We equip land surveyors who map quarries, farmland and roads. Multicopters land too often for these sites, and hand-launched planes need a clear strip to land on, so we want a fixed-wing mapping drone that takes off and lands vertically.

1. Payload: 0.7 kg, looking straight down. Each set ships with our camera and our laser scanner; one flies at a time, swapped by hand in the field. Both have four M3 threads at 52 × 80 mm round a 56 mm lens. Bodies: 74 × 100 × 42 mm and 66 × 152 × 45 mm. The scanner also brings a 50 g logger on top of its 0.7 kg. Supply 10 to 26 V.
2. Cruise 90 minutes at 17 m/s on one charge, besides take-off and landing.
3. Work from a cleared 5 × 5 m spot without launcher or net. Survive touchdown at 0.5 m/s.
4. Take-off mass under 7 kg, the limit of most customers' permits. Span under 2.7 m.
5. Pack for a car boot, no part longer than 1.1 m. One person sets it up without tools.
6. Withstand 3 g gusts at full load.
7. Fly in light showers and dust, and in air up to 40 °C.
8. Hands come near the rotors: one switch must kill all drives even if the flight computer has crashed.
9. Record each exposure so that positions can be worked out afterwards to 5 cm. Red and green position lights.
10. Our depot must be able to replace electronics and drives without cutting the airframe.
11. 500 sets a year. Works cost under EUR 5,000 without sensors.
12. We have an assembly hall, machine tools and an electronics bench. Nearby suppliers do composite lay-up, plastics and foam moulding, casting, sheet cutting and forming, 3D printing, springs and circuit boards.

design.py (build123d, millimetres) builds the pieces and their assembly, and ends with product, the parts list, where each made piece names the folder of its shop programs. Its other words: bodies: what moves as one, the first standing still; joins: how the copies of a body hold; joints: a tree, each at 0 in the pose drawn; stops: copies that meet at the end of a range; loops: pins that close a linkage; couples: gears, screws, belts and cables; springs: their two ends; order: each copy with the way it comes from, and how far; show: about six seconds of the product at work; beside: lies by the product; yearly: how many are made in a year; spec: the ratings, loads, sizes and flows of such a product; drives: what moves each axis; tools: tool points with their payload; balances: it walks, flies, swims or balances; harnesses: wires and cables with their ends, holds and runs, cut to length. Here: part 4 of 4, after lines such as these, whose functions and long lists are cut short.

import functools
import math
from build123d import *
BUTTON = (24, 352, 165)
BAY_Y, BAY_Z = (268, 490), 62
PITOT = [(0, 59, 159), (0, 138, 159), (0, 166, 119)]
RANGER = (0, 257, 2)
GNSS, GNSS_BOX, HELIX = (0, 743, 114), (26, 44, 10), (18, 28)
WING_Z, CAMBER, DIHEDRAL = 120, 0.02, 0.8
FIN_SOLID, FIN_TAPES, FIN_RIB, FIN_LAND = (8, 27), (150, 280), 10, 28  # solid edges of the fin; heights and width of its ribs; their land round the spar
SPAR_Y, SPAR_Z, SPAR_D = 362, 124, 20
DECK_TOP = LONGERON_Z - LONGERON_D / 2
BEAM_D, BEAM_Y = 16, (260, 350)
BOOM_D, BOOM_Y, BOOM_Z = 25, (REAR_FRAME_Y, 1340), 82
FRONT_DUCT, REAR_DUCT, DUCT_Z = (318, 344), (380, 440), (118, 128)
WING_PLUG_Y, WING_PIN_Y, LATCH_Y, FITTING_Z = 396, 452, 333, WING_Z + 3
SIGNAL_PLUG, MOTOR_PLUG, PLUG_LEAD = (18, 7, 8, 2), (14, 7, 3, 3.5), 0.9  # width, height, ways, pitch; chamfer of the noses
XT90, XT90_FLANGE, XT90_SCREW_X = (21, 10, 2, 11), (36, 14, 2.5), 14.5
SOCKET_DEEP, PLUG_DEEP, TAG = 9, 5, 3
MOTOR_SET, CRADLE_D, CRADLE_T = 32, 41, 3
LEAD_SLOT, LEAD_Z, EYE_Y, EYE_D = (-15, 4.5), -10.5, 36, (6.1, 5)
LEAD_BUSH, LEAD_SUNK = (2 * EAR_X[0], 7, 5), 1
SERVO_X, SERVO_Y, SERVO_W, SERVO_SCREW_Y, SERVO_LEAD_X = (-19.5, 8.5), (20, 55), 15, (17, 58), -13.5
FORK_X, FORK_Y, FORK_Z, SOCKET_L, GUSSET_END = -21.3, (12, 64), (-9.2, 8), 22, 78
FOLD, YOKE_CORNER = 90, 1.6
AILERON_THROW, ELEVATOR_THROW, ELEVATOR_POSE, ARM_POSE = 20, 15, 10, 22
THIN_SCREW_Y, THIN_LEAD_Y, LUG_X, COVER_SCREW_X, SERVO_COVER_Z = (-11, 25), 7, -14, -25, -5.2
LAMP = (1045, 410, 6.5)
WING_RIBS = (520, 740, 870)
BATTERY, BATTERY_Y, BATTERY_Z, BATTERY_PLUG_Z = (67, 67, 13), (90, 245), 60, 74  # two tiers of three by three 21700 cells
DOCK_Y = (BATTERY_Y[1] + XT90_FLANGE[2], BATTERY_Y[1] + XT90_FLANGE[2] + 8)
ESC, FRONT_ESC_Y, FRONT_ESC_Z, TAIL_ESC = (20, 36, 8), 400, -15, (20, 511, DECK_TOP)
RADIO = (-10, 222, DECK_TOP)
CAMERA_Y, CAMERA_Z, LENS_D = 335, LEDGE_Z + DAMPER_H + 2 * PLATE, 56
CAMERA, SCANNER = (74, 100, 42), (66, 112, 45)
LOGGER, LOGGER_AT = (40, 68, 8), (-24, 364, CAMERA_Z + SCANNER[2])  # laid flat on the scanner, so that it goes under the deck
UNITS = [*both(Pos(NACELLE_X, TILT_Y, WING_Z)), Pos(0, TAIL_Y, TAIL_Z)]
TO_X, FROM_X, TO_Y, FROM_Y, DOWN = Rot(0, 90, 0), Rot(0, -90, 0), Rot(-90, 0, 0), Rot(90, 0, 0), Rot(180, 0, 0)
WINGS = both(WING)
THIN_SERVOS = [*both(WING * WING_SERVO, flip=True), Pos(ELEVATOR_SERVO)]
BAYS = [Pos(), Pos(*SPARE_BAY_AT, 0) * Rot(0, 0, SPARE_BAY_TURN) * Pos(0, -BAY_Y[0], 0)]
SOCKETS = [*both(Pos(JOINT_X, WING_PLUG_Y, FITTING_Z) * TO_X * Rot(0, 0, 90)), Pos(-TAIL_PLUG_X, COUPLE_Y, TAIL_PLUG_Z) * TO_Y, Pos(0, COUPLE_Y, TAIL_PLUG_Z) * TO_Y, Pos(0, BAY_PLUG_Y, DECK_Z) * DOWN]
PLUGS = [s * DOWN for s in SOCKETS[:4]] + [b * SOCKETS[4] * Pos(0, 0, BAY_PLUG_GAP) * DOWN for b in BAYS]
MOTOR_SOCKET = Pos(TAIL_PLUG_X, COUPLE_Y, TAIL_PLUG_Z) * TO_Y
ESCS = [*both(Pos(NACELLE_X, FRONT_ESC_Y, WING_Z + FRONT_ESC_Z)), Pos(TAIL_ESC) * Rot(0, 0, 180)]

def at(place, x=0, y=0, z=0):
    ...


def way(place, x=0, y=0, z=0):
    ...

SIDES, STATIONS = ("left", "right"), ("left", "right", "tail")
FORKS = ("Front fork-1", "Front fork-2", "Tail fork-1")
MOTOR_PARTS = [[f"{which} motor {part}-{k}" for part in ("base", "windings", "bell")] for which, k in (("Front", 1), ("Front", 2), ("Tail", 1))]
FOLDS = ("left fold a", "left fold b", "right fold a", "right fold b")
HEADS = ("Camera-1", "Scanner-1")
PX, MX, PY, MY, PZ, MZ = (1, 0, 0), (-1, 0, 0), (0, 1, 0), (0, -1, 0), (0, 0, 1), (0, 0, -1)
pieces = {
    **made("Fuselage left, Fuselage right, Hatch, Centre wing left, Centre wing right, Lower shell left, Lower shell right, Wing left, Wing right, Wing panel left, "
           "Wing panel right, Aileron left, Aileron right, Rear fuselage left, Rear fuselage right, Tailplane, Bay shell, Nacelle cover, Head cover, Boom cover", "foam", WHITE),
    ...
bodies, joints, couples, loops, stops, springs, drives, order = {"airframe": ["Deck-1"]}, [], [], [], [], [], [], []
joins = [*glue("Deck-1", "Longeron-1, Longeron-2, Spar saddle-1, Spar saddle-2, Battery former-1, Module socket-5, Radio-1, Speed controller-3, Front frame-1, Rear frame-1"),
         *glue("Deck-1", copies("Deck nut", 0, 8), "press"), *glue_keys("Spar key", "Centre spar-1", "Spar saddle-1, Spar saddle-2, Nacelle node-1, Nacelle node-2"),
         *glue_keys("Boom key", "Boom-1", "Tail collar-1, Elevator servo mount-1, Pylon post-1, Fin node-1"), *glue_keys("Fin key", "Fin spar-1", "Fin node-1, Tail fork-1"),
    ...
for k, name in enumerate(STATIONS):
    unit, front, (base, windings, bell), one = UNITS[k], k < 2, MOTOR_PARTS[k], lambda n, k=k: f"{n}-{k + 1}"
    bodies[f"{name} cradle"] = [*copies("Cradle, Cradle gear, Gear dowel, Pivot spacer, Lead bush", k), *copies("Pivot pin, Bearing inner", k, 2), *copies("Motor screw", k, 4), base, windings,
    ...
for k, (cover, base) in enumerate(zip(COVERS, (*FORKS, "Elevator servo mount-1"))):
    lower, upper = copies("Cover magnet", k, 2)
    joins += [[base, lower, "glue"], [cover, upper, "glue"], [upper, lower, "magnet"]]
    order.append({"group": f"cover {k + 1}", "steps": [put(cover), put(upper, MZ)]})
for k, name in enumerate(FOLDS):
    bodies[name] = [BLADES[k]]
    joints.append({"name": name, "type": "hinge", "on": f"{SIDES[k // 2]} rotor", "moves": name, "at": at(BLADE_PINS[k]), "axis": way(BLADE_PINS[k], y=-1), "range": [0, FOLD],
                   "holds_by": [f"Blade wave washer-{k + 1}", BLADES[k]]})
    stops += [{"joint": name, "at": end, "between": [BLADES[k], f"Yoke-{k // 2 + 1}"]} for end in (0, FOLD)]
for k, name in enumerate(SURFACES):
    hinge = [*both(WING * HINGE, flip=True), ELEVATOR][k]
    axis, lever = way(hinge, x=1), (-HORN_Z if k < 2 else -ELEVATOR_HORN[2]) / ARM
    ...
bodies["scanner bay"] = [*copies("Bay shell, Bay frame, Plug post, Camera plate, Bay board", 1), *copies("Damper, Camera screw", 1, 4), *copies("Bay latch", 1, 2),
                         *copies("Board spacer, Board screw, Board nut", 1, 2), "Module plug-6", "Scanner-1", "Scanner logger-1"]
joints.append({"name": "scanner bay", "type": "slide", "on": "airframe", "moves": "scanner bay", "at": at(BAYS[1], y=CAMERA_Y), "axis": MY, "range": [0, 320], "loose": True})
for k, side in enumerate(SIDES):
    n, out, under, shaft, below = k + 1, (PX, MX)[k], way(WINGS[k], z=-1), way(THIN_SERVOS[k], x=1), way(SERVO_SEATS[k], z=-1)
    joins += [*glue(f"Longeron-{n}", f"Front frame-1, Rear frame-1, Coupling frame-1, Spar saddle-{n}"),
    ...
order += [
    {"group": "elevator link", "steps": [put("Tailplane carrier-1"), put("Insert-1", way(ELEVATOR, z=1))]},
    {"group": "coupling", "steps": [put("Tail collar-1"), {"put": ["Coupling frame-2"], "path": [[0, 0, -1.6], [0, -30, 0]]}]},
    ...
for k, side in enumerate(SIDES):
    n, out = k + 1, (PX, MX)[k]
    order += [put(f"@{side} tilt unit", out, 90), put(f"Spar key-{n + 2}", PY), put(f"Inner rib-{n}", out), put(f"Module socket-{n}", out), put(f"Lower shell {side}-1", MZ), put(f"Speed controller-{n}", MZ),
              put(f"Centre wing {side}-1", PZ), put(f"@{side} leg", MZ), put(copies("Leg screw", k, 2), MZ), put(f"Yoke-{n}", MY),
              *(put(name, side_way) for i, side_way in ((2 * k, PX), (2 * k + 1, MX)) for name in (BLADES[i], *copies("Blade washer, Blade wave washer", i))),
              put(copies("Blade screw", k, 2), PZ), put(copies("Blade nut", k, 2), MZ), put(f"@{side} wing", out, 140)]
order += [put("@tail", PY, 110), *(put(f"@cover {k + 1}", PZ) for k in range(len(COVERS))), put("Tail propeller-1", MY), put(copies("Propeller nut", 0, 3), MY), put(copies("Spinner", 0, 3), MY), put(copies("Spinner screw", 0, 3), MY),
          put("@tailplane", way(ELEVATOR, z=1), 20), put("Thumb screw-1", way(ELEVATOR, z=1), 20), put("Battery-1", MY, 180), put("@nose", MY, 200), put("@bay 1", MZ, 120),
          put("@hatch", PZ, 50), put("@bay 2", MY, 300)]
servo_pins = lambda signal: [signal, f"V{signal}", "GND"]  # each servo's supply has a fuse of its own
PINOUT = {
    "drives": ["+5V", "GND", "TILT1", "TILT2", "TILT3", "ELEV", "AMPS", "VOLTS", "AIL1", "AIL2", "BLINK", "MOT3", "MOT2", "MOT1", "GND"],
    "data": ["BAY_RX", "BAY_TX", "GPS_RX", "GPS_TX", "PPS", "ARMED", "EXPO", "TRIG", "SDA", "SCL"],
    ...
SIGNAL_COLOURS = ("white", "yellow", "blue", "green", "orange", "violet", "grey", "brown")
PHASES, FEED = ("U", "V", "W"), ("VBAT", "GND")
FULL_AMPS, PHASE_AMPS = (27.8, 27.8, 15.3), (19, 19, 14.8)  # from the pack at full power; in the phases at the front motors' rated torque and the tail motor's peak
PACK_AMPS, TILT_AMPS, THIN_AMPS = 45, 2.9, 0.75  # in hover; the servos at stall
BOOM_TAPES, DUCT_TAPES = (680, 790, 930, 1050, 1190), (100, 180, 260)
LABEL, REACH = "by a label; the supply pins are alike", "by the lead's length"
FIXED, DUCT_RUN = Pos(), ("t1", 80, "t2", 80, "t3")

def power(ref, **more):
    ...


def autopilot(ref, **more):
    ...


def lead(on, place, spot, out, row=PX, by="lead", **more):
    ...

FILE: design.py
def tags(on, place, size=SIGNAL_PLUG):
    return lead(on, place, (0, 0, -TAG - (PLUG_DEEP if "plug" in on else SOCKET_DEEP)), MZ, by="solder", pitch=size[3])


def tape(on, spot, along, place=FIXED):
    return {"by": "tape", "on": on, "at": at(place, *spot), "along": way(place, *along)}


def on_boom(y, angle, d):
    """Tape round the boom and a bundle, at an angle from its top toward the left."""
    return tape("Boom-1", (0, 0, (BOOM_D + d) / 2), PY, Pos(0, y, BOOM_Z) * Rot(0, angle, 0))


def up_the_tail(angles, duct_y, d):
    half = "Rear fuselage left-1"
    return {**{f"t{i + 1}": on_boom(y, angle, d) for i, (y, angle) in enumerate(zip(BOOM_TAPES, angles))},
            **{f"f{i + 1}": {**tape(half, (7 - d / 2, y, z), PZ), "after": half} for i, (y, z) in enumerate(zip(duct_y, FIN_TAPES))}}


def in_head(*spots):
    return [at(UNITS[2], *spot) for spot in spots]


def eye(k):
    return {"by": FORKS[k], "at": at(UNITS[k], 0, EYE_Y, FORK_Z[0] - EYE_D[k // 2] / 2 - 0.2), "along": PY}


def motor_leads(k):
    return lead(MOTOR_PARTS[k][0], UNITS[k], (0, -MOTOR_SET - LEAD_SUNK, LEAD_Z), PY)


def tilt_lead(k):
    return lead(f"Tilt servo case-{k + 1}", UNITS[k], (SERVO_LEAD_X, SERVO_Y[1], 0), PY, PZ, "JST PA 3")


def servo_lead(k):
    return lead(f"Thin servo case-{k + 1}", THIN_SERVOS[k], (-28, THIN_LEAD_Y, 0), MX, PZ)


def pair(by, place, spot, out, row, loom, unit):
    """Inline socket and plug under a cover: the loom's end, then the unit's."""
    return [{"by": by, "at": at(place, *spot), "out": way(place, *(s * v for v in out)), "row": way(place, *row), "mates": other} for s, other in ((1, unit), (-1, loom))]


def wires(nets, size, amps, a="a", b="b", first=1, second=1):
    """Pin to pin; the supply wires carry the amps."""
    supply = lambda net: net in ("+5V", "BAT") or net.startswith(("VBAT", "VPAY", "VCAM", "VTILT", "VAIL", "VELEV", "VLAMP"))
    colour = lambda i, net: "black" if net == "GND" else "red" if supply(net) else SIGNAL_COLOURS[(first + i) % 8]
    return [[net, f"{a}.{first + i}", f"{b}.{second + i}", f"{size} {colour(i, net)}", amps if colour(i, net) in ("red", "black") or net[:-1] in PHASES else 0.05] for i, net in enumerate(nets)]


def phases(k):
    return wires([f"{p}{k + 1}" for p in PHASES], "AWG16 silicone" if k < 2 else "AWG18 silicone", PHASE_AMPS[k])


def harness(name, after, a, b, run, cores, **holds):
    return {"name": name, "after": after, "ends": {"a": a, "b": b}, "holds": holds, "runs": [run], "wires": cores}


def covered(cover, *via):
    return {"via": list(via), "cover": cover}


def dressed(*via):
    return {"via": list(via), "dressed": True}


TAIL_MOTOR_PAIR = pair("MR30", UNITS[2], (7, 98, -3), PY, PZ, "Tail motor loom.b", "Tail motor leads.a")
ELEVATOR_PAIR = pair("Dupont 3", THIN_SERVOS[2], (-26, -38, -6), MY, PZ, "Tail loom.c", "Elevator lead.a")

# Supply rails
#   BAT, PACK  21.6 V, 45 A in hover, 75 A for seconds, 6 A in cruise: the pack (with its switch, fuse and protection), anti-spark XT90, shunts
#   VBAT       the same behind three MOSFETs with a soft start, which the button alone opens and shuts: speed controllers, servo converters, payload
#   +8V_1 to 3 a 5 A converter each for left, right and tail: one tilt servo (3 A fuse) and one thin servo (1.5 A fuse), 3.7 A at stall
#   VLAMP      from the tail's converter, behind a 0.5 A fuse: both lamps
#   +5V        3 A converter ahead of the MOSFETs: autopilot, radio, satellite receiver, airspeed and distance sensors
#   +3V3       0.6 A regulator on the autopilot: processor, inertial sensor, barometer, parameter memory, memory card
#   VPAY       VBAT behind a 1.5 A fuse: payload bay
# Drives and sensors
#   rotors               a 40 A speed controller each (motor feed, throttle lead), then three plugged phase leads in a loop past the tilt axis
#   tilt servos          pulses TILT1 to TILT3 (tilt leads; tail feed and tail loom); their encoders are inside
#   ailerons, lamps      pulses AIL1 and AIL2, and the lamp switch (wing feeds, wing looms)
#   elevator             pulse ELEV (tail feed, tail loom)
#   satellite receiver   serial port, I2C, time pulse, and the camera's exposure pulse to its event input (tail feed, receiver lead)
#   airspeed, distance   I2C on the autopilot; radio: serial port
#   button               gate circuit of the MOSFETs (button lead): open, or with its lead broken, all drives are dead; the autopilot reads ARMED
#   camera, scanner      trigger, exposure and serial port (bay feed, bay lead, bay board, sensor lead)
harnesses = [
    harness("Battery lead", "Speed controller-3", lead("Battery plug-1", FIXED, (0, DOCK_Y[1] + 3.2, BATTERY_PLUG_Z + 3), PZ, by="solder", pitch=XT90[3]), power(1, out=PZ),
            dressed("a", 116, [0, 259, 104], [-2, 274, 120], [-12, 316, 122], "b"), wires(("BAT", "GND"), "AWG10 silicone", PACK_AMPS)),
    harness("Drives link", "Speed controller-3", autopilot(1), power(15), ["a", 58, [10, 328, 126], "b"], wires(PINOUT["drives"], "AWG28", 0.6)),
    harness("Data link", "Speed controller-3", autopilot(2), power(16), ["a", 50, [23, 318, 121], "b"], wires(PINOUT["data"], "AWG28", 0.1)),
    harness("Radio lead", "Speed controller-3", autopilot(3, keyed=LABEL), lead("Radio-1", Pos(RADIO), (-7, 22, 4), PY), covered("twisted", "a", 55, [-16, 266, 117], "b"),
            wires(PINOUT["radio"], "AWG28", 0.4)),
    harness("Airspeed lead", "Distance sensor-1", autopilot(4, keyed=LABEL), lead("Airspeed probe-1", Pos(PITOT[-1]), (0, 18, -3), PY),
            covered("twisted", "a", 76, [-24, 268, 120], "t", 46, "b"), wires(PINOUT["airspeed"], "AWG28", 0.1), t=tape("Radio-1", (0, 6, 9.2), PY, Pos(RADIO))),
    harness("Distance lead", "Distance sensor-1", autopilot(5, keyed=LABEL), lead("Distance sensor-1", Pos(RANGER), (12, 2, 16), PZ, PY),
            covered("twisted", "a", 80, [22, 271, 118], [18, 259, 110], [18, 258, 100], "t", 58, "b"), wires(PINOUT["distance"], "AWG28", 0.1),
            t=tape("Plug plate-1", (20, DOCK_Y[1] + 1.2, BATTERY_PLUG_Z), PZ)),
    harness("Button lead", "Fuselage right-1", power(17), lead("Button-1", Pos(BUTTON), (0, 0, -13), MZ, by="solder", pitch=2.54),
            covered("twisted", "a", 39, "t", 110, [-14, 335, 137], [4, 322, 135], [20, 334, 137], "b"), wires(PINOUT["button"], "AWG28", 0.05),
            t=tape("Centre spar-1", (-18, SPAR_Y, SPAR_Z + SPAR_D / 2 + 0.9), PY)),
    harness("Bay feed", "Speed controller-3", power(13), tags("Module socket-5", SOCKETS[4]), ["a", 39, [0, 450, 124], "b"], wires(PINOUT["bay"], "AWG26", 0.7)),
    harness("Tail motor feed", "Speed controller-3", power(4, out=PZ), lead("Speed controller-3", ESCS[2], (-2, ESC[1] / 2, 3), PY, MX, "solder", pitch=4), ["a", 65, [18, 455, 116], [21, 478, 108], "b"],
            wires(FEED, "AWG16 silicone", FULL_AMPS[2])),
    harness("Tail throttle lead", "Speed controller-3", power(7, keyed=REACH), lead("Speed controller-3", ESCS[2], (7.5, ESC[1] / 2, 3), PY, by="solder", pitch=1.5),
            covered("twisted", "a", 75, [11, 443, 122], [12, 470, 110], "b"), wires(PINOUT["tail throttle"], "AWG28", 0.05)),
    harness("Tail phase feed", "Speed controller-3", lead("Speed controller-3", ESCS[2], (0, -ESC[1] / 2, ESC[2] / 2 + 0.2), MY, MX, "MR60"), tags("Motor socket-1", MOTOR_SOCKET, MOTOR_PLUG),
            ["a", 28, "b"], phases(2)),
    {"name": "Tail feed", "after": "Speed controller-3",
     "ends": {"a": power(12), "b": tags("Module socket-3", SOCKETS[2]), "c": power(14), "d": tags("Module socket-4", SOCKETS[3])},
     "holds": {"t1": tape("Deck-1", (-20, 472, DECK_TOP + 2.2), PY), "t2": tape("Deck-1", (-16, 535, DECK_TOP + 2.2), PY)},
     "runs": [["a", 65, [-19, 437, 123], "t1", 64, "t2", 38, "b"], ["c", 55, [-13, 445, 116], "t1"], ["t2", 42, "d"]],
     "wires": wires(servo_pins("TILT3"), "AWG22 PTFE", TILT_AMPS) + wires(servo_pins("ELEV"), "AWG26", THIN_AMPS, first=4, second=4) + wires(PINOUT["satellite"], "AWG28", 0.1, "c", "d")},
    {"name": "Tail motor loom", "after": "Rod retainer-6", "ends": {"a": tags("Motor plug-1", MOTOR_SOCKET * DOWN, MOTOR_PLUG), "b": TAIL_MOTOR_PAIR[0]},
     "holds": {**up_the_tail((80, 100, 100, 100, 50), (1292, 1298), 4.9), "g": tape("Tail fork-1", (-9.5, 60, FORK_Z[0] - 2.5), PY, UNITS[2])},
     "runs": [["a", 101, "t1", 111, "t2", 141, "t3", 121, "t4", 143, "t5", 135, "f1", 130.5, "f2", 65, "g", 74, *in_head((-10.5, 76, -10), (-8, 100, -4), (0, 117, -3)), "b"]], "wires": phases(2)},
    {"name": "Tail motor leads", "after": "Rod retainer-6", "ends": {"a": {**TAIL_MOTOR_PAIR[1], "fitted_in_place": True}, "b": motor_leads(2)}, "holds": {"eye": eye(2)},
     "runs": [["a", 57, *in_head((11, 70, -11)), "eye"], covered("sleeve", "eye", 95, *in_head((0, 14, -12), (0, -4, 2)), "b")], "wires": phases(2)},
    harness("Elevator lead", "Rod retainer-6", ELEVATOR_PAIR[1], servo_lead(2),
            dressed("a", 36, at(THIN_SERVOS[2], -30.6, -10, -4), at(THIN_SERVOS[2], -31, THIN_LEAD_Y), "b"), wires(servo_pins("ELEV"), "AWG26", THIN_AMPS)),
    {"name": "Tail loom", "after": "Rod retainer-6",
     "ends": {"a": tags("Module plug-3", PLUGS[2]), "b": tilt_lead(2), "c": ELEVATOR_PAIR[0]},
     "holds": up_the_tail((-60, -70, -90, -90, -40), (1272, 1288), 3),
     "runs": [["a", 100, "t1", 111, "t2", 141, [-17, 878, 84], "t3", 121, "t4", 142, "t5", 118, "f1", 132, "f2", 120, *in_head((0, 40, -22), (-3, 46, -13), (-13, 58, -11), (-12.5, 70, -8), (-12.5, 80, -4), (-12, 70, 0)), "b"], ["t2", 34, "c"]],
     "wires": wires(servo_pins("TILT3"), "AWG22 PTFE", TILT_AMPS) + wires(servo_pins("ELEV"), "AWG26", THIN_AMPS, b="c", first=4)},
    harness("Receiver lead", "Satellite receiver-1", tags("Module plug-4", PLUGS[3]), lead("Satellite receiver-1", Pos(GNSS), (0, -GNSS_BOX[1] / 2, 3), MY), covered("twisted", "a", 97, "t", 50, "b"),
            wires(PINOUT["satellite"], "AWG28", 0.1), t=on_boom(BOOM_TAPES[0], 0, 2.9)),
    {"name": "Scanner coax", "after": "Bay shell-2",
     "ends": {"a": lead("Scanner logger-1", BAYS[1] * Pos(LOGGER_AT), (0, -LOGGER[1] / 2, 4), MY), "b": lead("Scanner-1", BAYS[1], (SCANNER[0] / 2, 320, 66), PX, PY)},
     "holds": {"t": tape("Bay shell-2", (-61, 296, BAY_Z + 1.5), (0, 2, 1), BAYS[1]), "u": tape("Scanner-1", (-4, CAMERA_Y - SCANNER[1] / 2 - 1.4, 50), PX, BAYS[1])},
     "runs": [["a", 65, "t", 80, at(BAYS[1], -46, 278, 54), "u", 102, *(at(BAYS[1], *p) for p in ((46, 282, 55), (54, 306, 64))), "b"]],
     "cables": [{"kind": "RG316 coax", "d": 2.5, "from": "a", "to": "b", "amps": 0.05}]},
]
for k, side in enumerate(SIDES):
    n, s, shell, wing, name = k + 1, 1 - 2 * k, f"Lower shell {side}-1", f"Wing {side}-1", side.capitalize()
    in_duct = lambda y, d: {f"t{i + 1}": tape(shell, (s * x, y, DUCT_Z[0] + d / 2), PX) for i, x in enumerate(DUCT_TAPES)}
    inline = pair("Dupont 3", THIN_SERVOS[k], (-58, THIN_LEAD_Y, 0), MX, PY, f"{name} wing loom.b", f"{name} aileron lead.a")
    harnesses += [
        harness(f"{name} motor feed", f"Speed controller-{n}", power(2 + k, out=PZ), lead(f"Speed controller-{n}", ESCS[k], (2 * s, ESC[1] / 2, 5), PY, by="solder", pitch=4.5),
                ["a", 90, [s * 42, 431, 122], *DUCT_RUN, 67, [s * 298, 435, 121], "b"], wires(FEED, "AWG14 silicone", FULL_AMPS[k]), **in_duct(433, 7.4)),
        harness(f"{name} throttle lead", f"Speed controller-{n}", power(5 + k, keyed=REACH), lead(f"Speed controller-{n}", ESCS[k], (-7.5 * s, ESC[1] / 2, 5), PY, by="solder", pitch=1.5),
                covered("twisted", "a", 85, [s * 38, 416, 123], *DUCT_RUN, 55, [s * 294, 425, 120], "b"), wires(PINOUT[f"{side} throttle"], "AWG28", 0.05), **in_duct(416, 1.8)),
        {"name": f"{name} motor leads", "after": f"Speed controller-{n}",
         "ends": {"a": lead(f"Speed controller-{n}", ESCS[k], (0, -ESC[1] / 2, ESC[2] / 2), MY, by="MR60"), "b": motor_leads(k)},
         "holds": {"t": tape(f"Nacelle beam-{n}", (0, 106, SPAR_Z - WING_Z - BEAM_D / 2 - 3.2), PY, UNITS[k]), "eye": eye(k)},
         "runs": [["a", 66.5, "t", 70.5, "eye"], covered("sleeve", "eye", 79, "b")], "wires": phases(k)},
        harness(f"{name} aileron lead", f"Thin servo case-{n}", inline[1], servo_lead(k), ["a", 16.2, "b"], wires(servo_pins(f"AIL{n}"), "AWG26", THIN_AMPS)),
        harness(f"{name} tilt lead", f"Speed controller-{n}", power(8 + k, keyed=REACH), tilt_lead(k),
                ["a", 85, [s * 38, 337, 123], *DUCT_RUN, (112, 132)[k], *(at(UNITS[k], *p) for p in ([(-13, 118, 0)], [(14, 128, 4), (0, 116, 14.5), (-13, 98, 4)])[k]), "b"],
                wires(PINOUT[f"{side} tilt"], "AWG22 PTFE", TILT_AMPS), **in_duct(336, 2.5)),
        harness(f"{name} wing feed", f"Speed controller-{n}", power(10 + k, keyed=REACH), tags(f"Module socket-{n}", SOCKETS[k]),
                ["a", 85, [s * 38, WING_PLUG_Y, 123], *DUCT_RUN, 94, "b"], wires(PINOUT[f"{side} wing"], "AWG26", THIN_AMPS), **in_duct(WING_PLUG_Y, 2.8)),
        {"name": f"{name} wing loom", "after": f"{('Red', 'Green')[k]} lamp dome-1",
         "ends": {"a": tags(f"Module plug-{n}", PLUGS[k]), "b": inline[0],
                  "c": {"board": f"Lamp board-{n}", "ref": "J1", "out": way(WINGS[k], z=-1)}},
         "holds": {"s": tape(f"Servo frame-{n}", (-14, 30, 0), PX, THIN_SERVOS[k]),
                   **{f"t{i + 1}": tape(wing, (s * x, WING_PLUG_Y, 1.7), PX, WINGS[k]) for i, x in enumerate((*WING_RIBS, 996))}},
         "runs": [dressed("a", 144, "t1", 106, *(at(WINGS[k], s * x, y, 4) for x, y in ((534, 396), (540, 380), (552, 380), (556, 412), (566, 412), (572, 398))), "b"),  # slack to draw the plug out
                  dressed("t1", 122, at(THIN_SERVOS[k], -36, 30.2), "s", 104, at(WINGS[k], s * 662, 417, 2), "t2", 130, "t3", 126, "t4", 55, at(WINGS[k], s * LAMP[0], LAMP[1] - 4.5, 1.2), "c")],
         "wires": wires(servo_pins(f"AIL{n}"), "AWG26", THIN_AMPS) + wires(("VLAMP", "LAMP"), "AWG28", 0.06, b="c", first=4)},
        harness(f"Bay lead {n}", f"Module plug-{n + 4}", tags(f"Module plug-{n + 4}", PLUGS[k + 4]), {"board": f"Bay board-{n}", "ref": "J1"}, ["a", 65, "b"], wires(PINOUT["bay"], "AWG26", 0.7)),
        harness(f"Sensor lead {n}", f"Module plug-{n + 4}", {"board": f"Bay board-{n}", "ref": "J2"}, lead(HEADS[k], BAYS[k], (0, CAMERA_Y + (CAMERA, SCANNER)[k][1] / 2, 60), PY),
                ["a", (36, 32)[k], "b"], wires(PINOUT["camera"], "AWG28", 0.7))]

ROTORS = [f"{name} rotor" for name in STATIONS]
tilts = lambda left, right, tail: {"left tilt": left, "right tilt": right, "tail tilt": tail}
spins = lambda front, tail: dict(zip(ROTORS, (360 * front, -360 * front, 360 * tail)))

product = {
    "name": "Tilt-rotor VTOL mapping aeroplane",
    "yearly": 500,
    "pieces": pieces, "bodies": bodies, "joins": joins, "joints": joints, "stops": stops, "springs": springs, "loops": loops, "couples": couples, "drives": drives, "order": order,
    "harnesses": harnesses,
    "tools": [{"on": "Bay frame-1", "at": [0, CAMERA_Y, CAMERA_Z], "payload_kg": 0.7}],
    "balances": True,
    "beside": ["Bay shell-2"],
    "show": [{"move": {"scanner bay": 320, **tilts(90, 90, 90), "elevator": ELEVATOR_POSE}, "seconds": 1},
             {"move": dict.fromkeys(FOLDS, FOLD), "seconds": 0.4},
             {"move": {**spins(3, 3), **tilts(98, 82, 90)}, "seconds": 1.2, "steady": True},
             {"move": {**spins(7, 7), **tilts(0, 0, 0)}, "seconds": 1.6, "steady": True},
             {"move": {**spins(7, 9), **dict.fromkeys(FOLDS, 0), "left aileron": 20, "right aileron": 20, "elevator": 25}, "seconds": 0.8, "steady": True},
             {"move": {**spins(7, 11), "left aileron": -20, "right aileron": -20, "elevator": -5}, "seconds": 0.8, "steady": True},
             {"move": {**spins(7, 12), "left aileron": 0, "right aileron": 0, "elevator": 0}, "seconds": 0.4, "steady": True}],
    # 5150 g at take-off, plus an estimated 900 g for the scanner bay that lies beside the nose
    "spec": {"grams": 6050, "size": [2394, None, None], "volts": 21.6, "watts": 130, "run_hours": 1.5,
             "loads": [{"on": "Cradle-1", "newtons": 33, "way": [0, 0, 1]}, {"on": "Cradle-3", "newtons": 15, "way": [0, -1, 0]}]},
}
